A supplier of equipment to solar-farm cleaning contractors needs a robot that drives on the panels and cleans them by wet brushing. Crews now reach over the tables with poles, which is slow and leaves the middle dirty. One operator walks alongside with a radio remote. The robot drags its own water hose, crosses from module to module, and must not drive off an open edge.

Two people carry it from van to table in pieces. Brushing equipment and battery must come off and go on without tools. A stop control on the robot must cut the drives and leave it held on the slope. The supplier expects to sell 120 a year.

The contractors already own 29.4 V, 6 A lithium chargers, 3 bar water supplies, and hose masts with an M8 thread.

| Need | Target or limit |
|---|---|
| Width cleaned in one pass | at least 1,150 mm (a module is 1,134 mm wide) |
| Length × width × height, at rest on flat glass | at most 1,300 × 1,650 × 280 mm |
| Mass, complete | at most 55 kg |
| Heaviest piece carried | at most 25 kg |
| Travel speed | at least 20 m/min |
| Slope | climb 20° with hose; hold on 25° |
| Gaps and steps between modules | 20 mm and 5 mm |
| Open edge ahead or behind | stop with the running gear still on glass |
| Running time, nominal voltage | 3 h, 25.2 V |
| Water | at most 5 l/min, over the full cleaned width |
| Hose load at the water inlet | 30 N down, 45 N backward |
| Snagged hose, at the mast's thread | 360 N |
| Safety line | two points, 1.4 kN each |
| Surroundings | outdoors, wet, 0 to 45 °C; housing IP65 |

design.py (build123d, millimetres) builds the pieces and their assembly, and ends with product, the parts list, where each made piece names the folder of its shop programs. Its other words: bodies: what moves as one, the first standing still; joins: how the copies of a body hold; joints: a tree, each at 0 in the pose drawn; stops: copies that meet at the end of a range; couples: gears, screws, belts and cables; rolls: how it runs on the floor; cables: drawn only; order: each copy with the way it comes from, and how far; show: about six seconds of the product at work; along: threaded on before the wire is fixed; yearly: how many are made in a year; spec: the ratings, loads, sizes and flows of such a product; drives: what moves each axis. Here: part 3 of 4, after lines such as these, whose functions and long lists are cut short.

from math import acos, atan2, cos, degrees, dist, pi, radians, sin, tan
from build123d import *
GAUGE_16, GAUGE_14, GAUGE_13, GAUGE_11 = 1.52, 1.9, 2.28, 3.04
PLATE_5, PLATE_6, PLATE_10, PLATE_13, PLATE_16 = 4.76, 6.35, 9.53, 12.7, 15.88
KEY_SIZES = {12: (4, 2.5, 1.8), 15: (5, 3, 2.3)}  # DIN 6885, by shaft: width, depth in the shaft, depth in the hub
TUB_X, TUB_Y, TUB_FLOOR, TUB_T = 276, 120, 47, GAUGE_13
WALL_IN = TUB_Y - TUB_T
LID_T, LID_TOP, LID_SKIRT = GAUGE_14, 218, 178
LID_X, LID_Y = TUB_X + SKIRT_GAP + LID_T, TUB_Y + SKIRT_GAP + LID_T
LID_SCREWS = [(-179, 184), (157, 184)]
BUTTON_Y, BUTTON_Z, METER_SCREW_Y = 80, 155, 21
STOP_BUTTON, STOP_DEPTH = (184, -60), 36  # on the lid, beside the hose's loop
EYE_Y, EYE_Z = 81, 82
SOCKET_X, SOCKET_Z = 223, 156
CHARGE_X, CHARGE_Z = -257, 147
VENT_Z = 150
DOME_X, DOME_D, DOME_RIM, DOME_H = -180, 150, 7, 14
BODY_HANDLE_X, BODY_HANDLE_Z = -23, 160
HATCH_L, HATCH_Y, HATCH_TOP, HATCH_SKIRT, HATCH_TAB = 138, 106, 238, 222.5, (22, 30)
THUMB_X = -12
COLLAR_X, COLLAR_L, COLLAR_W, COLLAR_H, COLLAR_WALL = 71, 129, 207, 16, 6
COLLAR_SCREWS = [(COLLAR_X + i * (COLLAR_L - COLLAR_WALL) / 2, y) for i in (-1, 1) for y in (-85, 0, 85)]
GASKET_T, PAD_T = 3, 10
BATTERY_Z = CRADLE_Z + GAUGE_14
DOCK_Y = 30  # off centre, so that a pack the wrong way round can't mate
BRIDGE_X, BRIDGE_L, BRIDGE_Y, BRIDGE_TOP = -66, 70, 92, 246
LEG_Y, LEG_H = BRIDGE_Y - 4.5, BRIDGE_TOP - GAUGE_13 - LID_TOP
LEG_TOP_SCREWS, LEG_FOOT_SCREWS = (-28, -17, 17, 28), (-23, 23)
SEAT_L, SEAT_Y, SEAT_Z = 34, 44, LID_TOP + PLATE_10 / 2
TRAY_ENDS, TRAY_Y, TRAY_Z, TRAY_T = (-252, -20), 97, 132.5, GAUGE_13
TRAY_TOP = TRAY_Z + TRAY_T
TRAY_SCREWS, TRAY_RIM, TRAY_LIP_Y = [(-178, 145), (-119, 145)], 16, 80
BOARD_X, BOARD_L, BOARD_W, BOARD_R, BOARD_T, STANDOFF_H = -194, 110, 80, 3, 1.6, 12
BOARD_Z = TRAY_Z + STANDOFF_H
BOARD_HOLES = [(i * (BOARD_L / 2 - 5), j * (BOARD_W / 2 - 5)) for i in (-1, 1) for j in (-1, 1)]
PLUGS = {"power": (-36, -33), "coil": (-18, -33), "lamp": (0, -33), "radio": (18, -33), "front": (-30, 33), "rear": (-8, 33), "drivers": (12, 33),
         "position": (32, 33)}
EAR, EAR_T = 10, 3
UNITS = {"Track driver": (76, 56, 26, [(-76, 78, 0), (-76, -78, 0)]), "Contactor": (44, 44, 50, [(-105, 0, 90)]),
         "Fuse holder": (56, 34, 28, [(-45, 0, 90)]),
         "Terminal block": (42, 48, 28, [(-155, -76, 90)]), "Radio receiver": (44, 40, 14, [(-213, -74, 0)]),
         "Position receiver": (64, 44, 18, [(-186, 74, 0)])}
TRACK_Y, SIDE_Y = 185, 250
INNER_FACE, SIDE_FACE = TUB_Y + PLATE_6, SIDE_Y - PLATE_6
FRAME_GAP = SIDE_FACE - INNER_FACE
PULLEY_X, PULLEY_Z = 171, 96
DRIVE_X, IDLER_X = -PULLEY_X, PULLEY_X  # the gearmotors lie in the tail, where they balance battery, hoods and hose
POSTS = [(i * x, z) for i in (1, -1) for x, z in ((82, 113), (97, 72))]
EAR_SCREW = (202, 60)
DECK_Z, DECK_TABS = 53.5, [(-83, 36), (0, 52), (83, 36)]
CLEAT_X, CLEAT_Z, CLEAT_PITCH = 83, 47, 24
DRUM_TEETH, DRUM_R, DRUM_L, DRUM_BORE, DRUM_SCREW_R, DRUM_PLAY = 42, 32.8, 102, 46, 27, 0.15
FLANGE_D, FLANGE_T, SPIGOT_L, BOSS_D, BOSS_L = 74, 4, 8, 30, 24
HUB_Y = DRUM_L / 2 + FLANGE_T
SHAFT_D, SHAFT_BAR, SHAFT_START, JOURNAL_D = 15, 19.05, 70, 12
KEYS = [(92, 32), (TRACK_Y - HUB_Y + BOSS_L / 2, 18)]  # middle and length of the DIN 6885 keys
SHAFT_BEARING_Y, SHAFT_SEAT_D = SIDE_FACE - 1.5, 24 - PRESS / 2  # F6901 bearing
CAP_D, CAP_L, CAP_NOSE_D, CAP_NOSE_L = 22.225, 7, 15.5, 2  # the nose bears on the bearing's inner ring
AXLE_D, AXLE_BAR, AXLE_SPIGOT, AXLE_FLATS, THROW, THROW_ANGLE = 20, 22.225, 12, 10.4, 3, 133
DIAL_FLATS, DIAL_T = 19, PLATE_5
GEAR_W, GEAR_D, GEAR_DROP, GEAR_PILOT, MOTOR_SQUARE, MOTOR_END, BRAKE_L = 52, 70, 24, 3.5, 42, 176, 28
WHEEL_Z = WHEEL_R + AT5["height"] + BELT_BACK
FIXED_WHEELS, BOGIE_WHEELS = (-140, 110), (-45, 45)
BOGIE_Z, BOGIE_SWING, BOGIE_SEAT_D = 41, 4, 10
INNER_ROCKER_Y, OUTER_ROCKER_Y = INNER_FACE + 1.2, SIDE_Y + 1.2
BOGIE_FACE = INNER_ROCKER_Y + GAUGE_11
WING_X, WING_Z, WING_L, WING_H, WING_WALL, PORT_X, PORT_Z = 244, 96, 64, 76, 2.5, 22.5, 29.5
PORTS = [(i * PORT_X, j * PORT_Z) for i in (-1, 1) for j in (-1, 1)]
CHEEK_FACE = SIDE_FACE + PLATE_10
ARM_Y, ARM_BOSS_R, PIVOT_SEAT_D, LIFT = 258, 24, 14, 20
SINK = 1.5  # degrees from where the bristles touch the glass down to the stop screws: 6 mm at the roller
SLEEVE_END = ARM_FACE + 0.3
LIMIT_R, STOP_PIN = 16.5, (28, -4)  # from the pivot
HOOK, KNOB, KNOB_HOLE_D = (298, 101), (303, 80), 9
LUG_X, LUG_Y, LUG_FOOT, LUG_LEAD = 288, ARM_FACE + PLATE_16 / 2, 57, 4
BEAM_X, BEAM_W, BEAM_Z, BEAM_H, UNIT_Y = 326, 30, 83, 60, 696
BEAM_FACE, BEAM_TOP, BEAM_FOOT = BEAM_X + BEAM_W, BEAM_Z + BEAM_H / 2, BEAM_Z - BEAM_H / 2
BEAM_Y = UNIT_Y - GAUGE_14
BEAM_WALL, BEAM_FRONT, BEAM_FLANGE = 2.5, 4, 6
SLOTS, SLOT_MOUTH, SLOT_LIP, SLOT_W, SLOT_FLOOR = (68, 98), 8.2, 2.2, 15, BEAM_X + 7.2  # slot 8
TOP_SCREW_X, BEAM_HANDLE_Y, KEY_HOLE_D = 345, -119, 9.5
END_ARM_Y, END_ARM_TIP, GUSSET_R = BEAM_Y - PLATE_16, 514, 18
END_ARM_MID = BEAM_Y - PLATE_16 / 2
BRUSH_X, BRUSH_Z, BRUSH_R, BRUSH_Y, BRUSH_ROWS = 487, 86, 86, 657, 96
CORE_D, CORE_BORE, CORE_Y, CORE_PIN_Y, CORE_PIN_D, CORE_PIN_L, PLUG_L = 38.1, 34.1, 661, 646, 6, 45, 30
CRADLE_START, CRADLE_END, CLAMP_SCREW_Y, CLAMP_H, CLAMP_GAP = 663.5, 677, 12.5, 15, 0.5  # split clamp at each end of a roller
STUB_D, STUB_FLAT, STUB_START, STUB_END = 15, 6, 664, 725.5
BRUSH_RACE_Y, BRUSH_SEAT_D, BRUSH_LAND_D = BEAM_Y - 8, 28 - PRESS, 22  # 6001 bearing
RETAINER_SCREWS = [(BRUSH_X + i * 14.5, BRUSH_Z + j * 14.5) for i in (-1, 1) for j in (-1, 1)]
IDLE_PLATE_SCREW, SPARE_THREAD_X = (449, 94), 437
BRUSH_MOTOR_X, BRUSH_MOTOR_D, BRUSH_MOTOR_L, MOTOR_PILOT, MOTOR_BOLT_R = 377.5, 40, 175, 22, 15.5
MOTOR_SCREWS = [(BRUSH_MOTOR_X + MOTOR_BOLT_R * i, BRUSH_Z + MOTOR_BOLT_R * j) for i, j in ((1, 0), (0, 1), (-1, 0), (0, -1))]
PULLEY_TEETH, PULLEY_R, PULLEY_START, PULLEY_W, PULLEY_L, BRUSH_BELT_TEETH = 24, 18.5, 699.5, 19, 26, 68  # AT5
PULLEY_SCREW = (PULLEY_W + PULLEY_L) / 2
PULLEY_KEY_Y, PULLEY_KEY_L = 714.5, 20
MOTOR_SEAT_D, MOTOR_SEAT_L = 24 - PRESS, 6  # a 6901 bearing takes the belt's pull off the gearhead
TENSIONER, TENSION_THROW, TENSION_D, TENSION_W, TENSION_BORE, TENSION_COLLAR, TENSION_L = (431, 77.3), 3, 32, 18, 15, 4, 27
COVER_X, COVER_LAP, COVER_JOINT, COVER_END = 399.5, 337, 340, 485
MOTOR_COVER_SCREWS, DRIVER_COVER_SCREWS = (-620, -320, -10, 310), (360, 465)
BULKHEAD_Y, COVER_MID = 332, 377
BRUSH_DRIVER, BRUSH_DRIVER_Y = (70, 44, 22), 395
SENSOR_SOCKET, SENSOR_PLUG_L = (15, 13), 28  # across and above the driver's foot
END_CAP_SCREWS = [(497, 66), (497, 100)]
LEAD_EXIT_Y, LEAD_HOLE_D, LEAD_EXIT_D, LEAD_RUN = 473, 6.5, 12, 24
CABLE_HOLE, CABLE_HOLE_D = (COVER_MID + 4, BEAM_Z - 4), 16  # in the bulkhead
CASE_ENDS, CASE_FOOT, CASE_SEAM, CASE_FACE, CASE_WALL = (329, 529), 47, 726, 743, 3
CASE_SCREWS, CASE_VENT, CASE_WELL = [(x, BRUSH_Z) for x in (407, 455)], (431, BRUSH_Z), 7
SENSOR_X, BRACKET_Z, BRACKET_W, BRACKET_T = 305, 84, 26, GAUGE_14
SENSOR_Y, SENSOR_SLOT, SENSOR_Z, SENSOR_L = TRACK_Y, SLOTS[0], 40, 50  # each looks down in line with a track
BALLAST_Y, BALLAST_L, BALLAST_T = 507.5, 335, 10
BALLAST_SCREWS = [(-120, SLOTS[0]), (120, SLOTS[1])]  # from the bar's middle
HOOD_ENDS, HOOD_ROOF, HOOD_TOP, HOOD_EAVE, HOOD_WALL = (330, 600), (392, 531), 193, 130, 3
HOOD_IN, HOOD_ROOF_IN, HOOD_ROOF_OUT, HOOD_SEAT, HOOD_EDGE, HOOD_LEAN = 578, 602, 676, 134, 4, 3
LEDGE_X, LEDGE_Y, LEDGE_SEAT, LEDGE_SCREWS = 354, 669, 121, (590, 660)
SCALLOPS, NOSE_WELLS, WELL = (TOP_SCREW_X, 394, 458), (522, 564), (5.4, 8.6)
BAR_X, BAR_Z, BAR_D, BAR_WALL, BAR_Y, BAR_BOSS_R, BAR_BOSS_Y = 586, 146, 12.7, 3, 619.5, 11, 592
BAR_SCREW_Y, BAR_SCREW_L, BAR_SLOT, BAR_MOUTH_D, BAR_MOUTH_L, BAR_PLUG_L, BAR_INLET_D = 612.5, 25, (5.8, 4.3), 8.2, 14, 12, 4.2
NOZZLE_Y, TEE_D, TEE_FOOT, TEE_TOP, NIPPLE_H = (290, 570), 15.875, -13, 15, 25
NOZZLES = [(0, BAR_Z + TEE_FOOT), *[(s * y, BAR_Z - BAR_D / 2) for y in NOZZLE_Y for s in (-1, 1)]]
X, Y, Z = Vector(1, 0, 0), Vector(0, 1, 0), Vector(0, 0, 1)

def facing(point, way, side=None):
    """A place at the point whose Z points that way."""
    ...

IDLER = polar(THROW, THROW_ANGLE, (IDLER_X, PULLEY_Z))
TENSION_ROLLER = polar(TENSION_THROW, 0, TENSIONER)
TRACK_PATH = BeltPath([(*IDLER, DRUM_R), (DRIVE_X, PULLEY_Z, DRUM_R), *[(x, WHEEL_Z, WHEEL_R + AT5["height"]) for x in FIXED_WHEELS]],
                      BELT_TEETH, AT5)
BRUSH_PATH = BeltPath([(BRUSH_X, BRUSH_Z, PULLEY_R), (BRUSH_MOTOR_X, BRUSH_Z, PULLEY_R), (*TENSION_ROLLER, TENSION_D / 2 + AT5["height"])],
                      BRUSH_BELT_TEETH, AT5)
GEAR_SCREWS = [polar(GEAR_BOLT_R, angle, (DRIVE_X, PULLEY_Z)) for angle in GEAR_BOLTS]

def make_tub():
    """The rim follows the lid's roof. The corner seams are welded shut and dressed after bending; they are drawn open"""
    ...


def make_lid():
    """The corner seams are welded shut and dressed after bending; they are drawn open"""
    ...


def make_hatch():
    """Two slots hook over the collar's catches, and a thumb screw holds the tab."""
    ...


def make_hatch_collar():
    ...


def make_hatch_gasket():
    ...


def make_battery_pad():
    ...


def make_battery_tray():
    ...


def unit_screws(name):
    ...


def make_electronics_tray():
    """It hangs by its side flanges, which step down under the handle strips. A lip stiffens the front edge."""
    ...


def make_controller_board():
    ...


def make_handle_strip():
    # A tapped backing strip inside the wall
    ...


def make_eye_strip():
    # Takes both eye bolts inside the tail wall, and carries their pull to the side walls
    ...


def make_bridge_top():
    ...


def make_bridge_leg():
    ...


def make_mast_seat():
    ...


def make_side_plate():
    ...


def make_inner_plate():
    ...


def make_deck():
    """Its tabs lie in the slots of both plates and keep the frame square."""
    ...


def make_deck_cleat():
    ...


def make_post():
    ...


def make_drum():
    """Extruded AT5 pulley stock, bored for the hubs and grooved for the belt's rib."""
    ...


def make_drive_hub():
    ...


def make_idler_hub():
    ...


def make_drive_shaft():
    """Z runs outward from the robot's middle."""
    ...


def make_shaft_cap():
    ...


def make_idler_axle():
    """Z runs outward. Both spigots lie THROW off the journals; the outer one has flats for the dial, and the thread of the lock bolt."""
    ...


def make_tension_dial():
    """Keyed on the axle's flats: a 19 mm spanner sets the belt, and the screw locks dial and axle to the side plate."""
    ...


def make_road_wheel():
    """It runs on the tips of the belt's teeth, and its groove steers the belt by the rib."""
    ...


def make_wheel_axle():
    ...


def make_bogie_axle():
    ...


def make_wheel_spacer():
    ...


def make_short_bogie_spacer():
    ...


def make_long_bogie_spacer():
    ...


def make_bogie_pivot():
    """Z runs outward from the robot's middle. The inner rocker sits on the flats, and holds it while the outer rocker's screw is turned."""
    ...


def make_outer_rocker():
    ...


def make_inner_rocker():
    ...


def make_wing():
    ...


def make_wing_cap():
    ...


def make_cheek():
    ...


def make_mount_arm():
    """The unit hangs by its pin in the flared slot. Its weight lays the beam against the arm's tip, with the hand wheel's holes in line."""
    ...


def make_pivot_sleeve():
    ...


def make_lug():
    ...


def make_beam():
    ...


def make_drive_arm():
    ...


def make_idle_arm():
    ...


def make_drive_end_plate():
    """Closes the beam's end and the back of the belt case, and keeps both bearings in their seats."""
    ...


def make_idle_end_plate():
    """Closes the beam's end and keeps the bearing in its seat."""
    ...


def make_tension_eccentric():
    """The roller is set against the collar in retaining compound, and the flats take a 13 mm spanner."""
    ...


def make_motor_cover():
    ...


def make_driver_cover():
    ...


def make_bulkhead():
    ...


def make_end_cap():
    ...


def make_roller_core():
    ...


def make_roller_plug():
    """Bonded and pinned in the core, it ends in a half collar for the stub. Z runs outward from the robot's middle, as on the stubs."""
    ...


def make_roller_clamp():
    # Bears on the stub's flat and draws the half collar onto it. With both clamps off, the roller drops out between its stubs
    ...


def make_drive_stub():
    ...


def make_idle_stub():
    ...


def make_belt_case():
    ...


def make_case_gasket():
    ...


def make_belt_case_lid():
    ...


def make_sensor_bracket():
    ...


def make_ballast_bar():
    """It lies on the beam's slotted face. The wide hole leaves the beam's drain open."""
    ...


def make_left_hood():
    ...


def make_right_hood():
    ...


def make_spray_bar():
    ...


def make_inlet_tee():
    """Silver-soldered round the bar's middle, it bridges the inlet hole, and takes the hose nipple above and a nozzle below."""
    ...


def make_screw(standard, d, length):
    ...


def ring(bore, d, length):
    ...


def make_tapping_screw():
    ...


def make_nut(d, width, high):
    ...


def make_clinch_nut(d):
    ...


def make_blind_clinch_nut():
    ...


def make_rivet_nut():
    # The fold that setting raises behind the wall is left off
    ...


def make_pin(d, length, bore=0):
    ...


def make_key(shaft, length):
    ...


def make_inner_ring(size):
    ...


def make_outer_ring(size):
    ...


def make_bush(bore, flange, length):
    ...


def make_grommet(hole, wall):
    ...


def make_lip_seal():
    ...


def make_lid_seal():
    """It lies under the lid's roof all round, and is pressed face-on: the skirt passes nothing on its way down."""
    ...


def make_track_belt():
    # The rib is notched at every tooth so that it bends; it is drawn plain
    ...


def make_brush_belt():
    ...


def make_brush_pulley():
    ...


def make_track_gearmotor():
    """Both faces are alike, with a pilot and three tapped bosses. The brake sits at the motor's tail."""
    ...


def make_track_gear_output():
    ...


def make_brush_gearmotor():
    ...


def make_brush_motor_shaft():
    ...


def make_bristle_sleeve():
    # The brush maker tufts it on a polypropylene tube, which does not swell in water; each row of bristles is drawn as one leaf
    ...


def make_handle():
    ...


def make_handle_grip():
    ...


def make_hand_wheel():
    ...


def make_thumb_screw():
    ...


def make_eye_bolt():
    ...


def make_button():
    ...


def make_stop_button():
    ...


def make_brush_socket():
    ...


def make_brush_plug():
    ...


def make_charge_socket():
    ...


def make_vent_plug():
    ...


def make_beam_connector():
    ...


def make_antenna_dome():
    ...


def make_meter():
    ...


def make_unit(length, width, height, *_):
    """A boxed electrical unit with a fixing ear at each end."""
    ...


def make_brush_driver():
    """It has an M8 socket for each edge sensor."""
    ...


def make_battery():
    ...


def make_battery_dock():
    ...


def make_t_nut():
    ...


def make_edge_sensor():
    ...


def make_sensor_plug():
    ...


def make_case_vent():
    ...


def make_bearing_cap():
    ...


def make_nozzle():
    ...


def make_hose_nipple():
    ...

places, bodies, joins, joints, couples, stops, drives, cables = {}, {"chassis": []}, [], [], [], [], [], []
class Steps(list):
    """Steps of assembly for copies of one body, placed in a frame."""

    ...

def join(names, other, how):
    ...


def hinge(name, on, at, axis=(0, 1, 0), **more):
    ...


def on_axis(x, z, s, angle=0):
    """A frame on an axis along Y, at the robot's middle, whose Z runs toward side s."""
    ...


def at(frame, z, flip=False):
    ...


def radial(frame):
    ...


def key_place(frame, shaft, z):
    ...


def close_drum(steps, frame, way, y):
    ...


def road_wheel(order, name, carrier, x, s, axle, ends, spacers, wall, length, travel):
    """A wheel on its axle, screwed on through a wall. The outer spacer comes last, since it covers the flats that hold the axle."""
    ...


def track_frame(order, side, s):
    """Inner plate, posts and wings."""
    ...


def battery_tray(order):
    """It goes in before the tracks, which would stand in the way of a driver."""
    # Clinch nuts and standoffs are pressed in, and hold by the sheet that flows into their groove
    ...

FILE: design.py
def track_side(order, side, s):
    out, track, idler, bogie = s * Y, f"{side} track", f"{side} idler", f"{side} bogie"

    def spots(y, points):
        return [(x, s * y, z) for x, z in points]

    # Drive pulley and its gearmotor, with the keys upward
    tooth = 360 / DRUM_TEETH
    steps, frame = Steps(track), on_axis(DRIVE_X, PULLEY_Z, s, 90 + (TRACK_PATH.phase(1) - 90) % tooth)
    keys = [key_place(frame, SHAFT_D, y) for y, _ in KEYS]
    steps.put("Drive shaft", [frame])
    steps.put("Pulley key", keys[1:], radial(frame), 12)
    steps.put("Drive hub", [at(frame, TRACK_Y - HUB_Y)], -out, 100)
    drum = steps.put("Drum", [at(frame, TRACK_Y)], out, 130)
    close_drum(steps, frame, -out, TRACK_Y - HUB_Y)
    steps.put("Thrust washer", [at(frame, TRACK_Y - HUB_Y, True)], -out, 70)
    order.group(f"{side} drive pulley", steps, out, 190)
    order.put("Motor key", keys[:1], radial(frame), 110, track)
    middle = WALL_IN - GEAR_W / 2
    motor = order.fit("Track gearmotor", [Pos(DRIVE_X, s * middle, PULLEY_Z)]) + order.fit("Track gear output", [at(frame, middle)], track)
    order.step(motor, path=[[0, -s * (GEAR_W + 6), 0], [0, 0, 180]])
    order.screw("ISO7380", 5, 16, out, spots(INNER_FACE, GEAR_SCREWS), deep=FRAME_GAP)
    hinge(track, "chassis", (DRIVE_X, s * TRACK_Y, PULLEY_Z))
    drives.append({"joint": track, "by": motor, "rated": 6, "peak": 14, "speed": 720, "brake": True})

    # Idler on its eccentric axle. It brings the belt, which is slack enough to lift its rib over the drums before they have their outer hubs.
    driven = frame
    steps, frame = Steps(idler), on_axis(*IDLER, s, TRACK_PATH.phase(0))
    idler_drum = steps.put("Drum", [at(frame, TRACK_Y)])
    steps.put("Idler axle", [at(on_axis(*IDLER, s, THROW_ANGLE), TRACK_Y)], out, 130, "chassis")
    belt = steps.put("Track belt", [Pos(0, s * TRACK_Y, 0)], out, 130, "chassis")
    for i in (-1, 1):
        end = Steps(idler)
        seat = end.put("Idler hub", [at(frame, TRACK_Y + i * HUB_Y, i > 0)])
        end.bearing("6904", at(frame, TRACK_Y + i * (HUB_Y - FLANGE_T - SPIGOT_L), i < 0), -i * out, "chassis", idler, seat)
        steps.group(f"{idler} hub {i + 2}", end, i * out, 40)
        close_drum(steps, frame, i * out, TRACK_Y + i * HUB_Y)
    order.group(f"{side} idler", steps, out, 140)
    steps = Steps(track)
    steps.put("Drive hub", [at(driven, TRACK_Y + HUB_Y, True)], out, 40)
    close_drum(steps, driven, out, TRACK_Y + HUB_Y)
    order += steps
    hinge(idler, "chassis", (IDLER[0], s * TRACK_Y, IDLER[1]))  # its eccentric axle is drawn as set and locked

    # Deck, road wheels and bogie; the eccentric is turned back, and the belt hangs slack while the wheels pass its rib
    order.put("Deck", [Pos(0, s * TRACK_Y, DECK_Z) * Rot(0, 0, 90 - 90 * s)], out, 140)
    rolling = {idler: idler_drum[0]}
    for k, x in enumerate(FIXED_WHEELS):
        name = f"{side} wheel {1 + 3 * k}"
        rolling[name], _ = road_wheel(order, name, "chassis", x, s, "Wheel axle", (INNER_FACE, SIDE_FACE), ["Wheel spacer"] * 2, PLATE_6, 16, 130)
    pair, knocks = Steps(bogie), []
    pair.put("Inner rocker", [Pos(0, s * (BOGIE_FACE - GAUGE_11 / 2), BOGIE_Z)])
    pair.put("Bogie pivot", [on_axis(0, BOGIE_Z, s)], out, 30)
    for k, x in enumerate(BOGIE_WHEELS):
        name = f"{side} wheel {2 + k}"
        rolling[name], spacer = road_wheel(pair, name, bogie, x, s, "Bogie axle", (BOGIE_FACE, OUTER_ROCKER_Y),
                                           ["Short bogie spacer", "Long bogie spacer"], GAUGE_11, 12, 30)
        knocks.append(spacer)
    order.group(bogie, pair, out, 140)
    hinge(bogie, "chassis", (0, s * TRACK_Y, BOGIE_Z), range=[-BOGIE_SWING, BOGIE_SWING], holds_by="load")
    couples.extend({"follows": name, "drive": track, "between": [wheel, drum[0]], "belt": belt[0]} for name, wheel in rolling.items())

    # Wing caps and side plate
    corners = [Pos(i * WING_X, 0, WING_Z) * Rot(0, 0, 90 - 90 * i) for i in (-1, 1)]
    order.put("Wing cap", [Pos(0, s * (SIDE_FACE - PLATE_5 / 2), 0) * corner for corner in corners], out)
    short = [(i * (WING_X - PORT_X), WING_Z + PORT_Z) for i in (-1, 1)]
    order.screw("ISO7380", 5, 16, out, spots(SIDE_FACE, short))
    steps = Steps()
    plate = steps.put("Side plate", [Pos(0, s * (SIDE_Y - PLATE_6 / 2), 0)])
    steps.bearing("F6901", facing((DRIVE_X, s * SHAFT_BEARING_Y, PULLEY_Z), out), -out, track, "chassis", plate)
    join(steps.put("Bogie bush", [facing((0, s * SIDE_Y, BOGIE_Z), out)], out, 12), plate, "press")
    steps.put("Deck cleat", [facing((i * CLEAT_X, s * SIDE_FACE, CLEAT_Z), -out) for i in (-1, 1)], -out, 20)
    steps.screw("ISO7380", 4, 12, out, spots(SIDE_Y, [(i * CLEAT_X + j * CLEAT_PITCH / 2, CLEAT_Z) for i in (-1, 1) for j in (-1, 1)]))
    order.group(f"{side} side plate", steps, out)
    stops.extend({"joint": bogie, "at": i * BOGIE_SWING, "between": [spacer, plate[0]]} for i, spacer in zip((1, -1), knocks))
    order.screw("ISO4762", 6, 16, out, spots(SIDE_Y, POSTS))
    order.screw("ISO7380", 5, 16, out, spots(SIDE_Y, [(x, WHEEL_Z) for x in FIXED_WHEELS]))
    order.screw("ISO7380", 5, 12, out, spots(SIDE_Y, [(i * EAR_SCREW[0], EAR_SCREW[1]) for i in (-1, 1)]))
    order.put("Shaft cap", [facing((DRIVE_X, s * (SHAFT_BEARING_Y + 6), PULLEY_Z), out)], out, 20, track)
    order.screw("ISO4017", 6, 16, out, spots(SHAFT_BEARING_Y + 6 + CAP_L, [(DRIVE_X, PULLEY_Z)]), track)
    order.put("Tension dial", [at(on_axis(IDLER_X, PULLEY_Z, s, THROW_ANGLE), SIDE_Y)], out, 20)
    order.put("Washer M8", [facing((IDLER_X, s * (SIDE_Y + DIAL_T), PULLEY_Z), out)], out, 20)
    order.screw("ISO4762", 8, 16, out, spots(SIDE_Y + DIAL_T + 1.6, [(IDLER_X, PULLEY_Z)]))
    order.put("Outer rocker", [Pos(0, s * (OUTER_ROCKER_Y + PLATE_6 / 2), BOGIE_Z)], out, 20, bogie)
    order.screw("ISO7380", 5, 16, out, spots(OUTER_ROCKER_Y + PLATE_6, [(0, BOGIE_Z), *[(x, WHEEL_Z) for x in BOGIE_WHEELS]]), bogie)

    # Cheeks and mount arms
    for i, end, corner in zip((-1, 1), ("rear", "front"), corners):
        def here(point, y):
            return i * (WING_X + point[0]), s * y, WING_Z + point[1]

        steps = Steps()
        cheek = steps.put("Cheek", [Pos(0, s * (CHEEK_FACE - PLATE_10 / 2), 0) * corner])
        pins = steps.put("Stop pin", [facing(here(p, SIDE_FACE), out) for p in (STOP_PIN, (0, -LIMIT_R))], out, 30)
        join(pins, cheek, "press")
        order.group(f"{side} {end} cheek", steps, out)
        order.screw("ISO7380", 5, 25, out, [here(p, CHEEK_FACE) for p in PORTS if p != (-PORT_X, PORT_Z)])
        steps, middle = Steps(f"{end} mount"), ARM_Y + PLATE_10 / 2
        arm = steps.put("Mount arm", [Pos(0, s * middle, 0) * corner])
        join(steps.put("Pivot bush", [facing(here((0, 0), ARM_Y), -out)], -out, 20), arm, "press")
        steps.put("Nut M5", [facing(here((STOP_PIN[0], ARM_BOSS_R), middle), Z)], Z, 20)
        tip = STOP_PIN[1] + 3 + STOP_PIN[0] * sin(radians(SINK))
        rest = steps.screw("ISO4017", 5, 30, Z, [here((STOP_PIN[0], tip + 30), middle)])
        steps.put("Pivot sleeve", [facing(here((0, 0), CHEEK_FACE), out)], -out, 20, "chassis")
        order.group(f"{side} {end} arm", steps, out)
        order.put("Wide washer M8", [facing(here((0, 0), SLEEVE_END), out)], out, 20)
        order.screw("ISO7380", 8, 25, out, [here((0, 0), SLEEVE_END + 2)])
        stops.extend([{"joint": f"{end} mount", "at": -SINK, "between": [rest[0], pins[0]]},
                      {"joint": f"{end} mount", "at": LIFT, "between": [arm[0], pins[1]]}])
    return [[name, wheel] for name, wheel in rolling.items() if name != idler]

def housing(order):
    """Wall fittings, electronics, lid and battery."""
    # Every screw, eye bolt and plate on the skin of tub and lid is bedded in sealant
    order.put("Eye strip", [facing((TUB_T - TUB_X, 0, EYE_Z), X)], path=[[5, 0, 0], [0, 0, 150]])
    order.put("Eye bolt", [facing((-TUB_X, s * EYE_Y, EYE_Z), -X) for s in (-1, 1)], -X, 30)
    for s in (-1, 1):
        order.panel("Brush socket", facing((s * SOCKET_X, s * TUB_Y, SOCKET_Z), s * Y), "Panel nut M20", TUB_T)
    order.panel("Charge socket", facing((CHARGE_X, -TUB_Y, CHARGE_Z), -Y), "Panel nut M16", TUB_T)
    order.panel("Vent plug", facing((TUB_X, 0, VENT_Z), X), "Panel nut M16", TUB_T)
    order.panel("Power button", facing((-TUB_X, -BUTTON_Y, BUTTON_Z), -X), "Panel nut M20", TUB_T)
    order.put("Battery meter", [facing((-TUB_X, 0, BUTTON_Z), -X)], -X, 30)
    order.screw("ISO7380", 3, 6, X, [(TUB_T - TUB_X, s * METER_SCREW_Y, BUTTON_Z) for s in (-1, 1)])

    steps, ears = Steps(), [point for name in UNITS for point in unit_screws(name)]
    tray = steps.put("Electronics tray", [Location()])
    for s in (-1, 1):
        join(steps.put("Clinch nut M4", [facing((x, s * (WALL_IN - TRAY_T), z), -s * Y) for x, z in TRAY_SCREWS], -s * Y, 10), tray, "press")
    join(steps.put("Clinch nut M3", [facing((x, y, TRAY_Z), -Z) for x, y in ears], -Z, 10), tray, "press")
    join(steps.put("Standoff", [Pos(BOARD_X + x, y, TRAY_Z) for x, y in BOARD_HOLES], -Z, 20), tray, "press")
    steps.put("Controller board", [Pos(BOARD_X, 0, BOARD_Z)], Z, 100)
    steps.screw("ISO7380", 3, 6, Z, [(BOARD_X + x, y, BOARD_Z + BOARD_T) for x, y in BOARD_HOLES])
    for name, (*_, spots) in UNITS.items():
        steps.put(name, [Pos(x, y, TRAY_TOP) * Rot(0, 0, angle) for x, y, angle in spots], Z, 110)
    steps.screw("ISO7380", 3, 8, Z, [(x, y, TRAY_TOP + EAR_T) for x, y in ears])
    order.group("electronics", steps, path=[[0, 0, 4], [16, 0, 0], [0, 0, 100]])
    for s in (-1, 1):
        order.screw("ISO7380", 4, 8, s * Y, [(x, s * TUB_Y, z) for x, z in TRAY_SCREWS])
        order.put("Handle strip", [facing((BODY_HANDLE_X, s * WALL_IN, BODY_HANDLE_Z), -s * Y)], Z, 70)
        order.screw("ISO7380", 4, 8, s * Y, [(BODY_HANDLE_X, s * TUB_Y, BODY_HANDLE_Z)])

    steps, under = Steps(), LID_TOP - LID_T
    lid = steps.put("Lid", [Location()])
    join(steps.put("Lid seal", [Location()], -Z, 50), lid, "glue")
    join(steps.put("Blind clinch nut M5", [facing((THUMB_X, 0, under), -Z)], -Z, 50), lid, "press")
    frame = steps.put("Hatch collar", [Location()], Z)
    join(frame, lid, "glue")  # bedded in adhesive sealant
    steps.put("Tapping screw", [facing((x, y, under), -Z) for x, y in COLLAR_SCREWS], -Z, 50)
    join(steps.put("Hatch gasket", [Pos(0, 0, LID_TOP + COLLAR_H)], Z), frame, "glue")
    steps.panel("Antenna dome", Pos(DOME_X, 0, LID_TOP), "Panel nut M20", LID_T)
    steps.panel("Stop button", Pos(*STOP_BUTTON, LID_TOP), "Panel nut M20", LID_T)
    bridge = Steps()
    bridge.put("Bridge top", [Pos(BRIDGE_X, 0, 0)])
    bridge.put("Mast seat", [Pos(BRIDGE_X, 0, SEAT_Z)], -Z, 20)
    for s in (-1, 1):
        bridge.screw("ISO7380", 3, 8, s * Y, [(BRIDGE_X, s * (SEAT_Y + GAUGE_13), SEAT_Z)])
    bridge.put("Bridge leg", [Pos(BRIDGE_X, s * LEG_Y, LID_TOP) for s in (-1, 1)], -Z, 30)
    bridge.screw("ISO7380", 3, 8, Z, [(BRIDGE_X + x, s * LEG_Y, BRIDGE_TOP) for x in LEG_TOP_SCREWS for s in (-1, 1)])
    steps.group("bridge", bridge, Z)
    steps.screw("ISO7380", 3, 8, -Z, [(BRIDGE_X + x, s * LEG_Y, under) for x in LEG_FOOT_SCREWS for s in (-1, 1)])
    order.group("lid", steps, Z)
    for s in (-1, 1):
        order.screw("ISO7380", 4, 12, s * Y, [(x, s * LID_Y, z) for x, z in LID_SCREWS])
        order.handle(facing((BODY_HANDLE_X, s * TUB_Y, BODY_HANDLE_Z), s * Y, -s * X), s * Y)
    order.put("Battery", [Pos(COLLAR_X, 0, BATTERY_Z)], Z, 160)
    steps = Steps()
    hatch = steps.put("Hatch", [Location()])
    join(steps.put("Battery pad", [Pos(COLLAR_X, s * 65, HATCH_TOP - GAUGE_14 - PAD_T) for s in (-1, 1)], -Z, 30), hatch, "glue")
    order.group("hatch", steps, path=[[3.4, 0, 0], [0, 0, 40]])
    order.put("Thumb screw", [Pos(THUMB_X, 0, LID_TOP + GAUGE_14)], Z, 30)


def sensor_socket(s, out=0):
    return BEAM_FACE + SENSOR_SOCKET[1], BRUSH_DRIVER_Y + BRUSH_DRIVER[0] / 2 + out, BEAM_Z + s * SENSOR_SOCKET[0]


def brush_unit(order, end, i):
    mount, brush, motor, tensioner = f"{end} mount", f"{end} brush", f"{end} brush motor", f"{end} tension roller"
    unit = Steps(mount, Rot(0, 0, 90 - 90 * i))
    beam = unit.put("Beam", [Location()])

    for s in (-1, 1):
        unit.put("T-nut", [facing((BEAM_X, s * SENSOR_Y, SENSOR_SLOT), -X)], s * Y, UNIT_Y - SENSOR_Y + 20)
    for s in (-1, 1):  # the heads of a lug's screws slide along the slots, and are tightened through the beam
        steps = unit.aside()
        lug = steps.put("Lug", [Pos(0, s * LUG_Y, 0)])
        join(steps.put("Hook pin", [facing((HOOK[0], s * (LUG_Y + PLATE_16 / 2), HOOK[1]), -s * Y)], -s * Y, 30), lug, "press")
        steps.screw("ISO7380", 8, 16, X, [(BEAM_X + SLOT_LIP, s * LUG_Y, z) for z in SLOTS])
        unit.group(f"{end} lug {s + 2}", steps, s * Y, UNIT_Y - LUG_Y + 30)
    if end == "rear":
        fixings = [(s, s * BALLAST_Y + y, z) for s in (-1, 1) for y, z in BALLAST_SCREWS]
        for s, y, z in fixings:
            unit.put("T-nut", [facing((BEAM_X, y, z), -X)], s * Y, UNIT_Y - s * y + 20)
        unit.put("Ballast bar", [Pos(BEAM_X, s * BALLAST_Y, 0) for s in (-1, 1)], -X)
        unit.screw("ISO7380", 5, 16, -X, [(BEAM_X - BALLAST_T, y, z) for _, y, z in fixings])
    join(unit.put("Lead grommet", [facing((SLOT_FLOOR, s * (SENSOR_Y - LEAD_RUN), SLOTS[1]), -X) for s in (-1, 1)], -X, 20), beam, "press")
    join(unit.put("Beam grommet", [facing((BEAM_FACE, LEAD_EXIT_Y, BEAM_Z), X)], X, 20), beam, "press")
    for s in (-1, 1):
        y, shift = s * SENSOR_Y, SENSOR_SLOT - SLOTS[1]
        unit.put("Sensor bracket", [Pos(0, y, shift)], -X)
        unit.screw("ISO7380", 5, 8, -X, [(BEAM_X - BRACKET_T, y, SENSOR_SLOT)])
        unit.put("Edge sensor", [Pos(SENSOR_X, y, SENSOR_Z)], -Z)
        for z, way in ((BRACKET_Z + BRACKET_T, Z), (BRACKET_Z, -Z)):
            unit.put("Sensor nut", [facing((SENSOR_X, y, z + shift), way, Y)], way, 45)
    if end == "rear":
        unit.screw("ISO4762", 4, 6, Z, [(TOP_SCREW_X, s * y, BEAM_TOP) for s in (-1, 1)
                                        for y in (LEDGE_SCREWS[1], END_ARM_MID)])  # they blank the hoods' threads

    def tie(y):
        unit.screw("ISO4762", 5, 12, -X, [(BEAM_FACE - BEAM_FRONT, y, z) for z in SLOTS], deep=BEAM_W)

    bulkhead = unit.put("Bulkhead", [Pos(0, BULKHEAD_Y, 0)], X)
    tie(BULKHEAD_Y)
    join(unit.put("Bulkhead grommet", [facing((CABLE_HOLE[0], BULKHEAD_Y + PLATE_10 / 2, CABLE_HOLE[1]), Y)], Y, 20), bulkhead, "press")
    unit.put("Brush driver", [facing((BEAM_FACE, BRUSH_DRIVER_Y, BEAM_Z), X)], X)
    unit.screw("ISO7380", 3, 6, X, [(BEAM_FACE + EAR_T, BRUSH_DRIVER_Y + j * (BRUSH_DRIVER[0] + EAR) / 2, BEAM_Z) for j in (-1, 1)])
    # Each sensor's lead is drawn through the beam bare, and gets its plug afterwards
    unit.put("Sensor plug", [facing(sensor_socket(s), Y) for s in (-1, 1)], Y, 12)
    steps = unit.aside()
    steps.put("End cap", [Location()])
    steps.panel("Beam connector", facing((COVER_MID, COVER_END, BEAM_Z), Y, Z), "Panel nut M16", GAUGE_16)
    unit.group(f"{end} end cap", steps, X)
    unit.screw("ISO7380", 4, 6, X, [(BEAM_FACE + GAUGE_16, y, z) for y, z in END_CAP_SCREWS])

    def end_arm(kind, s, frame, more):
        steps = unit.aside()
        arm = steps.put(f"{kind} arm", [Location()])
        steps.bearing("6001", facing((BRUSH_X, s * BRUSH_RACE_Y, BRUSH_Z), s * Y), s * Y, brush, mount, arm)
        if kind == "Drive":
            steps.bearing("6901", facing((BRUSH_MOTOR_X, s * (BEAM_Y - MOTOR_SEAT_L), BRUSH_Z), s * Y), s * Y, motor, mount, arm)
        plate = steps.put(f"{kind} end plate", [Pos(0, s * (UNIT_Y - GAUGE_14 / 2), 0)], s * Y, 20)
        steps.screw("ISO7380", 4, 12, s * Y, [(x, s * UNIT_Y, z) for x, z in RETAINER_SCREWS + more])
        steps.put(f"{kind} stub", [frame], -s * Y, 70, brush)
        return steps, plate

    # Both ends with their stubs, and the covers
    spin, shaft = on_axis(BRUSH_X, BRUSH_Z, -1, BRUSH_PATH.phase(0) + 180), on_axis(BRUSH_MOTOR_X, BRUSH_Z, -1, BRUSH_PATH.phase(1))
    ends = spin, at(spin, 0, True)
    steps, _ = end_arm("Drive", -1, ends[0], [])
    gearmotor = steps.fit("Brush gearmotor",
                          [facing((BRUSH_MOTOR_X, -END_ARM_Y, BRUSH_Z), -Y)]) + steps.fit("Brush motor shaft", [at(shaft, END_ARM_Y)], motor)
    steps.step(gearmotor, Y)
    steps.screw("ISO7380", 4, 25, -Y, [(x, -UNIT_Y, z) for x, z in MOTOR_SCREWS])
    unit.group(f"{end} drive end", steps, X)
    tie(-END_ARM_MID)
    steps, plate = end_arm("Idle", 1, ends[1], [IDLE_PLATE_SCREW])
    join(steps.put("Bearing cap", [facing((BRUSH_X, UNIT_Y, BRUSH_Z), Y)], Y, 10), plate, "press")
    unit.group(f"{end} idle end", steps, Y)
    tie(END_ARM_MID)
    for piece in ("Motor cover", "Driver cover"):
        unit.put(piece, [Location()], path=[unit.way(X * 66), unit.way(Z * 70)])
    unit.screw("ISO7380", 4, 8, -Z, [(TOP_SCREW_X, y, BEAM_FOOT - GAUGE_16) for y in MOTOR_COVER_SCREWS + DRIVER_COVER_SCREWS])
    unit.screw("ISO7380", 4, 8, Z, [(COVER_MID, BULKHEAD_Y, BEAM_TOP)])

    # The roller comes up under its stubs, and two clamps hold it. Its bristle sleeve slides off once the three pins are driven out.
    steps, up = unit.aside(brush), radial(spin)
    core = steps.put("Roller core", [spin])
    plugs = [steps.put("Roller plug", [frame], way) for frame, way in zip(ends, (-Y, Y))]
    steps.put("Bristle sleeve", [spin], Y, 2 * CRADLE_END + 10)
    for frame, plug in zip(ends, plugs):
        join(plug, core, "glue")
        join(steps.put("Spring pin", [frame * facing((-CORE_PIN_L / 2, 0, CORE_PIN_Y), X)], up, 120), plug, "press")
    join(steps.put("Spring pin", [spin * facing((-CORE_PIN_L / 2, 0, 0), X)], up, 120), core, "press")
    unit.group(brush, steps, -up, 200)
    for frame in ends:
        unit.put("Roller clamp", [at(frame, STUB_START)], up, 100, brush)
        unit.screw("ISO4762", 5, 25, up, [(frame * Pos(CLAMP_H, s * CLAMP_SCREW_Y, STUB_START + PLATE_13 / 2)).position for s in (-1, 1)], brush)

    # Belt drive in its case
    wheels = []
    for frame, body in ((spin, brush), (shaft, motor)):
        key = key_place(frame, JOURNAL_D, PULLEY_KEY_Y)
        unit.put("Brush pulley key", [key], radial(frame), 20, body)
        wheels += unit.put("Brush pulley", [at(frame, PULLEY_START)], -Y, 40, body)
        unit.screw("ISO4026", 4, 6, radial(frame), [(key * Pos(KEY_SIZES[JOURNAL_D][0] + 6, 0, PULLEY_START + PULLEY_SCREW - PULLEY_KEY_Y)).position],
                   body)
    # The belt is looped slack round both pulleys, and the three go onto the shafts together
    belt = unit.put("Brush belt", [Pos(0, -PULLEY_START - PULLEY_W / 2, 0)], in_place="threaded")
    steps, frame = unit.aside(), at(on_axis(*TENSION_ROLLER, -1), UNIT_Y)
    eccentric = steps.put("Tension eccentric", [frame])
    roller = steps.fit("Tension roller hub", [at(frame, TENSION_COLLAR)]) + steps.fit("Tension roller", [at(frame, TENSION_COLLAR)], tensioner)
    join(steps.step(roller, -Y, 30)[:1], eccentric, "glue")
    unit.group(f"{end} tensioner", steps, -Y, 40)
    unit.screw("ISO4762", 6, 40, -Y, [(TENSIONER[0], -UNIT_Y - TENSION_L, TENSIONER[1])])
    steps = unit.aside()
    lid = steps.put("Belt case lid", [Location()])
    case = steps.put("Belt case", [Location()], Y)
    join(case, lid, "glue")
    join(steps.put("Case gasket", [Location()], Y, 20), case, "glue")
    join(steps.put("Case vent", [facing((CASE_VENT[0], CASE_WELL - CASE_FACE, CASE_VENT[1]), -Y)], -Y, 20), lid, "press")
    unit.group(f"{end} belt case", steps, -Y)
    unit.screw("ISO4762", 4, 50, -Y, [(x, CASE_WELL - CASE_FACE, z) for x, z in CASE_SCREWS])  # bedded in sealant
    unit.handle(facing((TOP_SCREW_X, BEAM_HANDLE_Y, BEAM_TOP), Z, -Y), Z)

    if end == "front":
        spray = unit.aside()
        bar = spray.put("Spray bar", [Pos(BAR_X, 0, BAR_Z)])
        join(spray.put("Inlet tee", [Pos(BAR_X, 0, BAR_Z)], Y, BAR_Y + 20), bar, "solder")
        spray.put("Nozzle", [facing((BAR_X, y, z), -Z) for y, z in NOZZLES], -Z, 20)  # nozzles, nipple and end plugs are set in thread sealant
        spray.put("Hose nipple", [Pos(BAR_X, 0, BAR_Z + TEE_TOP)], Z, 20)
        for s, side in ((1, "Left"), (-1, "Right")):
            spray.screw("ISO4026", 8, 10, s * Y, [(BAR_X, s * (BAR_Y - BAR_MOUTH_L), BAR_Z)], deep=BAR_MOUTH_L)
            spray.put(f"{side} hood", [Location()], s * Y)
            spray.screw("ISO7380", 4, BAR_SCREW_L, -Z, [(BAR_X, s * BAR_SCREW_Y, HOOD_EAVE)])
        unit.group("hoods", spray, Z, 120)
        unit.screw("ISO4762", 4, 16, Z, [(TOP_SCREW_X, s * y, LEDGE_SEAT) for s in (-1, 1) for y in LEDGE_SCREWS])
        unit.screw("ISO4762", 4, 30, Z, [(x, s * END_ARM_MID, HOOD_SEAT) for s in (-1, 1) for x in SCALLOPS])

    order.group(f"{end} brush unit", unit, Z, 200)
    last = unit.aside()
    for s in (-1, 1):
        last.put("Hand wheel", [facing((KNOB[0], s * (LUG_Y + PLATE_16 / 2), KNOB[1]), s * Y)], s * Y, 30)
    last.put("Brush plug", [facing((SOCKET_X, TUB_Y + 3, SOCKET_Z), Y)], Y, 30, "chassis")
    order += last
    # As drawn the bristles just touch the glass. The unit's weight presses them on until it rests on its stop screws, which are backed out
    # further as the bristles wear, and it rides up over what the roller meets.
    # With its hand wheels out and its plug drawn, the unit also lifts off the arms
    hinge(mount, "chassis", unit.point(WING_X, 0, WING_Z), unit.way(-Y), range=[-SINK, LIFT], holds_by="load")
    hinge(brush, mount, unit.point(BRUSH_X, 0, BRUSH_Z), unit.way(-Y))
    hinge(motor, mount, unit.point(BRUSH_MOTOR_X, -END_ARM_Y, BRUSH_Z), unit.way(-Y))
    hinge(tensioner, mount, unit.point(TENSION_ROLLER[0], -UNIT_Y, TENSION_ROLLER[1]), unit.way(-Y))
    couples.extend({"follows": name, "drive": brush, "between": [wheel, wheels[0]], "belt": belt[0]}
                   for name, wheel in ((motor, wheels[1]), (tensioner, roller[1])))
    drives.append({"joint": brush, "by": gearmotor, "rated": 3.6, "peak": 8, "speed": 1920})
    return unit


order = Steps()
TUB = order.put("Tub", [Location()])
for sign in (-1, 1):
    join(order.put("Rivet nut M4", [facing((x, sign * TUB_Y, z), sign * Y) for x, z in LID_SCREWS], sign * Y, 20), TUB, "crimp")
track_frame(order, "right", -1)
track_frame(order, "left", 1)
battery_tray(order)
ROAD_WHEELS = track_side(order, "right", -1) + track_side(order, "left", 1)
housing(order)
BRUSH_UNITS = [brush_unit(order, "front", 1), brush_unit(order, "rear", -1)]

# Supply: the 25.2 V pack (21 to 29.4 V) feeds three rails, and is charged from its socket through a 10 A fuse.
#   Drive rail, 25.2 V, 40 A and 80 A peak: pack, 100 A dock, 60 A slow fuse, 100 A contactor, terminal block. From there, each by a 20 A fuse
#   and 1.5 mm2 cores, the two track drivers and the two brush sockets (10 A, 20 peak). The main leads are 10 mm2.
#   Control rail, 25.2 V, 1 A: 3 A fuse, power button, board; it feeds the gauge, the button's lamp and the contactor's coil.
#   5 V, 0.5 A, from the board's converter: radio receiver and position receiver; 3.3 V for the controller.
# Track motors, their Hall sensors and brakes: one cable each from its track driver. Brush motors: one cable each from the brush driver on its beam.
# The board commands all four drivers over RS-485. Each brush cable carries the drive rail, the bus and the lines of two edge sensors, which plug into the brush driver.
# An edge sensor doesn't drop the brakes: the drivers ramp down at 1 m/s2, in 110 of the 195 mm from a front sensor to the first road wheel.


def cable(d, colour, first, *points, last, body="chassis", unit=None):
    """A cable that leaves its first point one way and reaches its last point another; body names one body, or one for each point."""
    unit, points = unit or order, [Vector(p) for p in points]
    ways = [first, *[((b - a).normalized() + (c - b).normalized()).normalized() for a, b, c in zip(points, points[1:], points[2:])], last]
    on = [body] * len(points) if isinstance(body, str) else body
    cables.append({"d": d, "finish": f"{colour} rubber", "through": [[b, unit.point(*p), unit.way(way)] for b, p, way in zip(on, points, ways)]})


def terminal(name, dx=0, dy=0, copy=0):
    _, _, height, spots = UNITS[name]
    return spots[copy][0] + dx, spots[copy][1] + dy, TRAY_TOP + height


def plug(name):
    return BOARD_X + PLUGS[name][0], PLUGS[name][1], BOARD_Z + BOARD_T + 6


def arch(d, colour, a, b, top):
    cable(d, colour, Z, a, ((a[0] + b[0]) / 2, (a[1] + b[1]) / 2, top), b, last=-Z)


DOCK_FOOT, SOCKET_TAIL, BUTTON_TAIL = BATTERY_Z - 6, TUB_Y - 20, 36 - TUB_X
RISER_X = TRAY_ENDS[1] + 12  # the leads of dock and motors come up between the two trays
cable(6, "red", -Z, (COLLAR_X, DOCK_Y + 7, DOCK_FOOT), (55, 35, 68), (10, 27, 70), (RISER_X, 23, 100), (RISER_X, 21, 145), (-15, 20, 180), (-42, 20, 187),
      terminal("Fuse holder", -13, 20), last=-Z)
cable(6, "black", -Z, (COLLAR_X, DOCK_Y - 7, DOCK_FOOT), (56, 14, 68), (10, -18, 70), (RISER_X, -34, 100), (RISER_X, -42, 150), (-40, -44, 184),
      (-118, -51, 187), terminal("Terminal block", 14, 14), last=-Z)
cable(3, "red", Y, (CHARGE_X + 2, 16 - TUB_Y, CHARGE_Z - 3), (-255, -93, 156), (-250, -94, 174), (-225, -96, 184), (-130, -100, 195),
      (-44, -34, 178), terminal("Fuse holder", 12, -6), last=-Z)
cable(3, "black", Y, (CHARGE_X - 2, 16 - TUB_Y, CHARGE_Z - 3), (-259, -93, 156), (-254, -91, 178), (-228, -89, 188), (-186, -90, 178),
      terminal("Terminal block", -18, -16), last=-Z)
arch(6, "red", terminal("Fuse holder", -2, -20), terminal("Contactor", 4, -12), 204)
arch(6, "red", terminal("Contactor", -12, -12), terminal("Terminal block", 14, 2), 206)
arch(6, "black", terminal("Terminal block", 4, -14), terminal("Track driver", -22, -12, 1), 186)
cable(6, "black", Z, terminal("Terminal block", 0, 14), (-150, -35, 188), (-128, 46, 187), terminal("Track driver", -28, -8), last=-Z)
cable(5, "black", Z, terminal("Terminal block", -8, -10), (-178, -74, 183), (-207, -64, 172), (-221, -78, 156),
      (-SOCKET_X, -SOCKET_TAIL, SOCKET_Z - 3), last=-Y)
cable(5, "black", Z, terminal("Terminal block", -4, 1), (-156, -48, 197), (-142, 25, 202), (-75, 76, 190), (5, 102, 176), (135, 102, 176), (178, 76, 165),
      (210, 68, 155), (SOCKET_X, SOCKET_TAIL, SOCKET_Z - 3), last=Y)
cable(3, "grey", Z, plug("front"), (-208, 46, 182), (-170, 70, 186), (-80, 88, 196), (5, 102, 183), (135, 102, 183), (182, 84, 172), (211, 78, 162),
      (SOCKET_X, SOCKET_TAIL, SOCKET_Z + 3), last=Y)
cable(3, "grey", Z, plug("rear"), (-203, 14, 176), (-218, -52, 168), (-223, -82, 160), (-SOCKET_X, -SOCKET_TAIL, SOCKET_Z + 3), last=-Y)
for sign in (1, -1):
    motor_y = sign * (WALL_IN - GEAR_W / 2)
    cable(7, "black", Z, (RISER_X, motor_y, PULLEY_Z - GEAR_DROP + MOTOR_SQUARE / 2 - 1), (RISER_X - 4, motor_y, 134), (-38, motor_y, TRAY_TOP + 18), last=-X)
arch(3, "grey", plug("drivers"), terminal("Track driver", -28, 10), 182)
cable(3, "grey", Z, terminal("Track driver", 10, -14), (-70, 45, 176), (-70, -45, 176), terminal("Track driver", 10, 14, 1), last=-Z)
cable(3, "red", Z, terminal("Fuse holder", 0, 0), (-66, -22, 184), (-108, -70, 178), (-150, -82, 196), (-192, -80, 194), (-222, -80, 170),
      (BUTTON_TAIL, -BUTTON_Y, BUTTON_Z + 4), last=-X)
cable(3, "red", X, (BUTTON_TAIL, -BUTTON_Y, BUTTON_Z - 4), (-228, -69, 158), (-229, -46, 169), plug("power"), last=-Z)
cable(3, "black", Z, terminal("Terminal block", -18, 14), (-200, -48, 184), (plug("power")[0] + 4, *plug("power")[1:]), last=-Z)
cable(3, "grey", Z, plug("coil"), (-212, -19, 171), (-213, 50, 165), (-205, 66, 188), (-165, 44, 205), (-128, 20, 204),
      terminal("Contactor", -10, 12), last=-Z)
# The coil's line is looped through the stop button by a two-core lead, which runs round the battery and is long enough for the lid to be lifted
cable(3, "grey", Z, terminal("Contactor", 10, 12), (-66, 10, 202), (-22, -30, 199), (-14, -74, 194), (10, -100, 188), (50, -104, 185),
      (130, -102, 180), (166, -92, 166), (184, -74, 164), (*STOP_BUTTON, LID_TOP - STOP_DEPTH), last=Z)
cable(3, "grey", Z, plug("lamp"), (-208, -22, 184), (-238, -4, 180), (-251, 0, 163), (14 - TUB_X, 0, BUTTON_Z), last=-X)
cable(3, "grey", Z, (plug("lamp")[0] + 3, *plug("lamp")[1:]), (-196, -56, 180), (-222, -72, 172), (BUTTON_TAIL, 5 - BUTTON_Y, BUTTON_Z), last=-X)
arch(3, "grey", plug("radio"), terminal("Radio receiver", 12, 8), 171)
arch(3, "grey", plug("position"), terminal("Position receiver", 20, -8), 169)
# Each antenna lead lies in a service loop above the other wiring, and is plugged into its receiver while the lid is held up
ANTENNA_LOOP = [(-226, 90, 203), (-252, 88, 204), (-262, 60, 204), (-254, 24, 202), (-224, 8, 195), (-194, 4, 190), (DOME_X, 4, LID_TOP - 14)]
for name, sign in (("Radio receiver", -1), ("Position receiver", 1)):
    socket = terminal(name, 4)
    cable(2.5, "black", Z, socket, (socket[0] - 2, socket[1], 186), *[(x, sign * y, z) for x, y, z in ANTENNA_LOOP], last=Z)

PLUG_END, ELBOW = (SOCKET_X, TUB_Y + 57, SOCKET_Z), (COVER_MID, COVER_END + 21, BEAM_Z + 28)
BOWS = {"front": [(250, 280, 146), (297, 385, 120), (336, 466, 134), (364, 499, 140)],
        "rear": [(258, 276, 158), (303, 377, 158), (341, 460, 154), (368, 498, 140)]}
for brush_steps, bow in zip(BRUSH_UNITS, BOWS.values()):
    mount, driver_end = brush_steps.body, BRUSH_DRIVER_Y + BRUSH_DRIVER[0] / 2
    here = {"body": mount, "unit": brush_steps}
    cable(7, "black", Y, PLUG_END, *bow, ELBOW, last=-Z, body=["chassis"] * 2 + [mount] * 4, unit=brush_steps)
    cable(6, "black", -Y, (COVER_MID, COVER_END - 8, BEAM_Z), (372, driver_end, BEAM_Z), last=-Y, **here)
    cable(6, "black", -Y, (373, driver_end - BRUSH_DRIVER[0], BEAM_Z - 4), (CABLE_HOLE[0], BULKHEAD_Y, CABLE_HOLE[1]), (COVER_MID + 3, 0, BEAM_Z),
          (BRUSH_MOTOR_X, BRUSH_MOTOR_L - END_ARM_Y, BRUSH_Z), last=-Y, **here)
    for sign in (-1, 1):
        # Each sensor's lead enters the beam through the upper slot and runs along its hollow to the driver.
        sensor_y, hole_y, lane = sign * SENSOR_Y, sign * (SENSOR_Y - LEAD_RUN), BEAM_Z + 2 * sign
        onward, top = 1 if hole_y < LEAD_EXIT_Y else -1, SENSOR_Z + SENSOR_L
        cable(2.6, "black", Z, (SENSOR_X, sensor_y, top), (SENSOR_X, sensor_y - 11 * sign, top + 13), (312, hole_y + 2 * sign, top / 2 + 53),
              (BEAM_X, hole_y, SLOTS[1]), (SLOT_FLOOR + 3, hole_y, SLOTS[1]), (346, hole_y + 11 * onward, 96),
              *[(345, hole_y + run * onward, lane) for run in (50, 75)], *[(345, LEAD_EXIT_Y - run * onward, lane) for run in (40, 14)],
              (BEAM_FACE - 1, LEAD_EXIT_Y, lane), (365, LEAD_EXIT_Y - 1, BEAM_Z + 9 * sign), sensor_socket(sign, SENSOR_PLUG_L), last=-Y, **here)


def copies(piece, shape):
    return [place * shape for place in places[piece]]


if __name__ == "__main__":
    assembly = Compound(children=[
        *copies("Tub", make_tub()),  # Tub
        *copies("Inner plate", make_inner_plate()),  # Inner plate
        *copies("Post", make_post()),  # Post
        *copies("Wing", make_wing()),  # Wing
        *copies("Drive shaft", make_drive_shaft()),  # Drive shaft
        *copies("Drive hub", make_drive_hub()),  # Drive hub
        *copies("Drum", make_drum()),  # Drum
        *copies("Idler axle", make_idler_axle()),  # Idler axle
        *copies("Idler hub", make_idler_hub()),  # Idler hub
        *copies("Tension dial", make_tension_dial()),  # Tension dial
        *copies("Deck", make_deck()),  # Deck
        *copies("Road wheel", make_road_wheel()),  # Road wheel
        *copies("Wheel axle", make_wheel_axle()),  # Wheel axle
        *copies("Wheel spacer", make_wheel_spacer()),  # Wheel spacer
        *copies("Inner rocker", make_inner_rocker()),  # Inner rocker
        *copies("Bogie pivot", make_bogie_pivot()),  # Bogie pivot
        *copies("Bogie axle", make_bogie_axle()),  # Bogie axle
        *copies("Short bogie spacer", make_short_bogie_spacer()),  # Short bogie spacer
        *copies("Long bogie spacer", make_long_bogie_spacer()),  # Long bogie spacer
        *copies("Wing cap", make_wing_cap()),  # Wing cap
        *copies("Side plate", make_side_plate()),  # Side plate
        *copies("Deck cleat", make_deck_cleat()),  # Deck cleat
        *copies("Shaft cap", make_shaft_cap()),  # Shaft cap
        *copies("Outer rocker", make_outer_rocker()),  # Outer rocker
        *copies("Cheek", make_cheek()),  # Cheek
        *copies("Mount arm", make_mount_arm()),  # Mount arm
        *copies("Pivot sleeve", make_pivot_sleeve()),  # Pivot sleeve
        *copies("Electronics tray", make_electronics_tray()),  # Electronics tray
        *copies("Controller board", make_controller_board()),  # Controller board
        *copies("Battery tray", make_battery_tray()),  # Battery tray
        *copies("Battery pad", make_battery_pad()),  # Battery pad
        *copies("Handle strip", make_handle_strip()),  # Handle strip
        *copies("Eye strip", make_eye_strip()),  # Eye strip
        *copies("Lid", make_lid()),  # Lid
        *copies("Hatch collar", make_hatch_collar()),  # Hatch collar
        *copies("Hatch gasket", make_hatch_gasket()),  # Hatch gasket
        *copies("Bridge top", make_bridge_top()),  # Bridge top
        *copies("Mast seat", make_mast_seat()),  # Mast seat
        *copies("Bridge leg", make_bridge_leg()),  # Bridge leg
        *copies("Hatch", make_hatch()),  # Hatch
        *copies("Beam", make_beam()),  # Beam
        *copies("Lug", make_lug()),  # Lug
        *copies("Bulkhead", make_bulkhead()),  # Bulkhead
        *copies("End cap", make_end_cap()),  # End cap
        *copies("Drive arm", make_drive_arm()),  # Drive arm
        *copies("Drive end plate", make_drive_end_plate()),  # Drive end plate
        *copies("Motor cover", make_motor_cover()),  # Motor cover
        *copies("Driver cover", make_driver_cover()),  # Driver cover
        *copies("Roller core", make_roller_core()),  # Roller core
        *copies("Roller plug", make_roller_plug()),  # Roller plug
        *copies("Roller clamp", make_roller_clamp()),  # Roller clamp
        *copies("Drive stub", make_drive_stub()),  # Drive stub
        *copies("Idle stub", make_idle_stub()),  # Idle stub
        *copies("Idle arm", make_idle_arm()),  # Idle arm
        *copies("Idle end plate", make_idle_end_plate()),  # Idle end plate
        *copies("Tension eccentric", make_tension_eccentric()),  # Tension eccentric
        *copies("Belt case", make_belt_case()),  # Belt case
        *copies("Belt case lid", make_belt_case_lid()),  # Belt case lid
        *copies("Case gasket", make_case_gasket()),  # Case gasket
        *copies("Spray bar", make_spray_bar()),  # Spray bar
        *copies("Inlet tee", make_inlet_tee()),  # Inlet tee
        *copies("Left hood", make_left_hood()),  # Left hood
        *copies("Right hood", make_right_hood()),  # Right hood
        *copies("Sensor bracket", make_sensor_bracket()),  # Sensor bracket
        *copies("Ballast bar", make_ballast_bar()),  # Ballast bar
        *copies("Rivet nut M4", make_rivet_nut()),  # Rivet nut M4
        *copies("Lip seal", make_lip_seal()),  # Lip seal
        *copies("Bogie bush", make_bush(8, 15, 7)),  # Bogie bush
        *copies("Pulley key", make_key(SHAFT_D, KEYS[1][1])),  # Pulley key
        *copies("Thrust washer", ring(17, 30, 3)),  # Thrust washer
        *copies("Motor key", make_key(SHAFT_D, KEYS[0][1])),  # Motor key
        *copies("Track gearmotor", make_track_gearmotor()),  # Track gearmotor
        *copies("Track gear output", make_track_gear_output()),  # Track gear output
        *copies("Track belt", make_track_belt()),  # Track belt
        *copies("Bearing 6904 inner ring", make_inner_ring("6904")),  # Bearing 6904 inner ring
        *copies("Bearing 6904 outer ring", make_outer_ring("6904")),  # Bearing 6904 outer ring
        *copies("Bearing 608 inner ring", make_inner_ring("608")),  # Bearing 608 inner ring
        *copies("Bearing 608 outer ring", make_outer_ring("608")),  # Bearing 608 outer ring
        *copies("Bearing F6901 inner ring", make_inner_ring("F6901")),  # Bearing F6901 inner ring

        *copies("Bearing F6901 outer ring", make_outer_ring("F6901")),  # Bearing F6901 outer ring
        *copies("Washer M8", ring(8.4, 16, 1.6)),  # Washer M8
        *copies("Stop pin", make_pin(6, 24)),  # Stop pin
        *copies("Pivot bush", make_bush(12, 20, 10)),  # Pivot bush
        *copies("Nut M5", make_nut(5, 8, 4.7)),  # Nut M5
        *copies("Wide washer M8", ring(8.4, 24, 2)),  # Wide washer M8
        *copies("Clinch nut M4", make_clinch_nut(4)),  # Clinch nut M4
        *copies("Standoff", ring(3, 4.2, STANDOFF_H)),  # Standoff
        *copies("Clinch nut M3", make_clinch_nut(3)),  # Clinch nut M3
        *copies("Track driver", make_unit(*UNITS["Track driver"])),  # Track driver
        *copies("Contactor", make_unit(*UNITS["Contactor"])),  # Contactor
        *copies("Fuse holder", make_unit(*UNITS["Fuse holder"])),  # Fuse holder
        *copies("Terminal block", make_unit(*UNITS["Terminal block"])),  # Terminal block
        *copies("Radio receiver", make_unit(*UNITS["Radio receiver"])),  # Radio receiver
        *copies("Position receiver", make_unit(*UNITS["Position receiver"])),  # Position receiver
        *copies("Battery dock", make_battery_dock()),  # Battery dock
        *copies("Brush socket", make_brush_socket()),  # Brush socket
        *copies("Panel nut M20", make_nut(20, 24, 4)),  # Panel nut M20
        *copies("Eye bolt", make_eye_bolt()),  # Eye bolt
        *copies("Charge socket", make_charge_socket()),  # Charge socket
        *copies("Panel nut M16", make_nut(16, 20, 4)),  # Panel nut M16
        *copies("Vent plug", make_vent_plug()),  # Vent plug
        *copies("Power button", make_button()),  # Power button
        *copies("Stop button", make_stop_button()),  # Stop button
        *copies("Battery meter", make_meter()),  # Battery meter
        *copies("Lid seal", make_lid_seal()),  # Lid seal
        *copies("Blind clinch nut M5", make_blind_clinch_nut()),  # Blind clinch nut M5
        *copies("Tapping screw", make_tapping_screw()),  # Tapping screw
        *copies("Antenna dome", make_antenna_dome()),  # Antenna dome
        *copies("Handle", make_handle()),  # Handle
        *copies("Handle grip", make_handle_grip()),  # Handle grip
        *copies("Battery", make_battery()),  # Battery
        *copies("Thumb screw", make_thumb_screw()),  # Thumb screw
        *copies("Hook pin", make_pin(8, 24)),  # Hook pin
        *copies("Lead grommet", make_grommet(LEAD_HOLE_D, BEAM_WALL)),  # Lead grommet
        *copies("Beam grommet", make_grommet(LEAD_EXIT_D, BEAM_FRONT)),  # Beam grommet
        *copies("Bulkhead grommet", make_grommet(CABLE_HOLE_D, PLATE_10)),  # Bulkhead grommet
        *copies("Brush driver", make_brush_driver()),  # Brush driver
        *copies("Beam connector", make_beam_connector()),  # Beam connector
        *copies("Bearing 6001 inner ring", make_inner_ring("6001")),  # Bearing 6001 inner ring
        *copies("Bearing 6001 outer ring", make_outer_ring("6001")),  # Bearing 6001 outer ring
        *copies("Bearing 6901 inner ring", make_inner_ring("6901")),  # Bearing 6901 inner ring
        *copies("Bearing 6901 outer ring", make_outer_ring("6901")),  # Bearing 6901 outer ring
        *copies("Brush gearmotor", make_brush_gearmotor()),  # Brush gearmotor
        *copies("Brush motor shaft", make_brush_motor_shaft()),  # Brush motor shaft
        *copies("Bristle sleeve", make_bristle_sleeve()),  # Bristle sleeve
        *copies("Spring pin", make_pin(CORE_PIN_D, CORE_PIN_L, 3.6)),  # Spring pin
        *copies("Bearing cap", make_bearing_cap()),  # Bearing cap
        *copies("Brush pulley key", make_key(JOURNAL_D, PULLEY_KEY_L)),  # Brush pulley key
        *copies("Brush pulley", make_brush_pulley()),  # Brush pulley
        *copies("Brush belt", make_brush_belt()),  # Brush belt
        *copies("Tension roller hub", ring(TENSION_BORE, 20.4, TENSION_W)),  # Tension roller hub
        *copies("Tension roller", ring(21, TENSION_D, TENSION_W)),  # Tension roller
        *copies("Case vent", make_case_vent()),  # Case vent
        *copies("Nozzle", make_nozzle()),  # Nozzle
        *copies("Hose nipple", make_hose_nipple()),  # Hose nipple
        *copies("Edge sensor", make_edge_sensor()),  # Edge sensor
        *copies("Sensor nut", make_nut(12, 17, 4)),  # Sensor nut
        *copies("Sensor plug", make_sensor_plug()),  # Sensor plug
        *copies("Hand wheel", make_hand_wheel()),  # Hand wheel
        *copies("Brush plug", make_brush_plug()),  # Brush plug
        *copies("T-nut", make_t_nut()),  # T-nut
        *copies("Countersunk screw M4x12 with nylon patch", make_screw("ISO10642", 4, 12)),  # Countersunk screw M4x12 with nylon patch
        *copies("Hexagon bolt M5x30 with nylon patch", make_screw("ISO4017", 5, 30)),  # Hexagon bolt M5x30 with nylon patch
        *copies("Hexagon bolt M6x16 with nylon patch", make_screw("ISO4017", 6, 16)),  # Hexagon bolt M6x16 with nylon patch
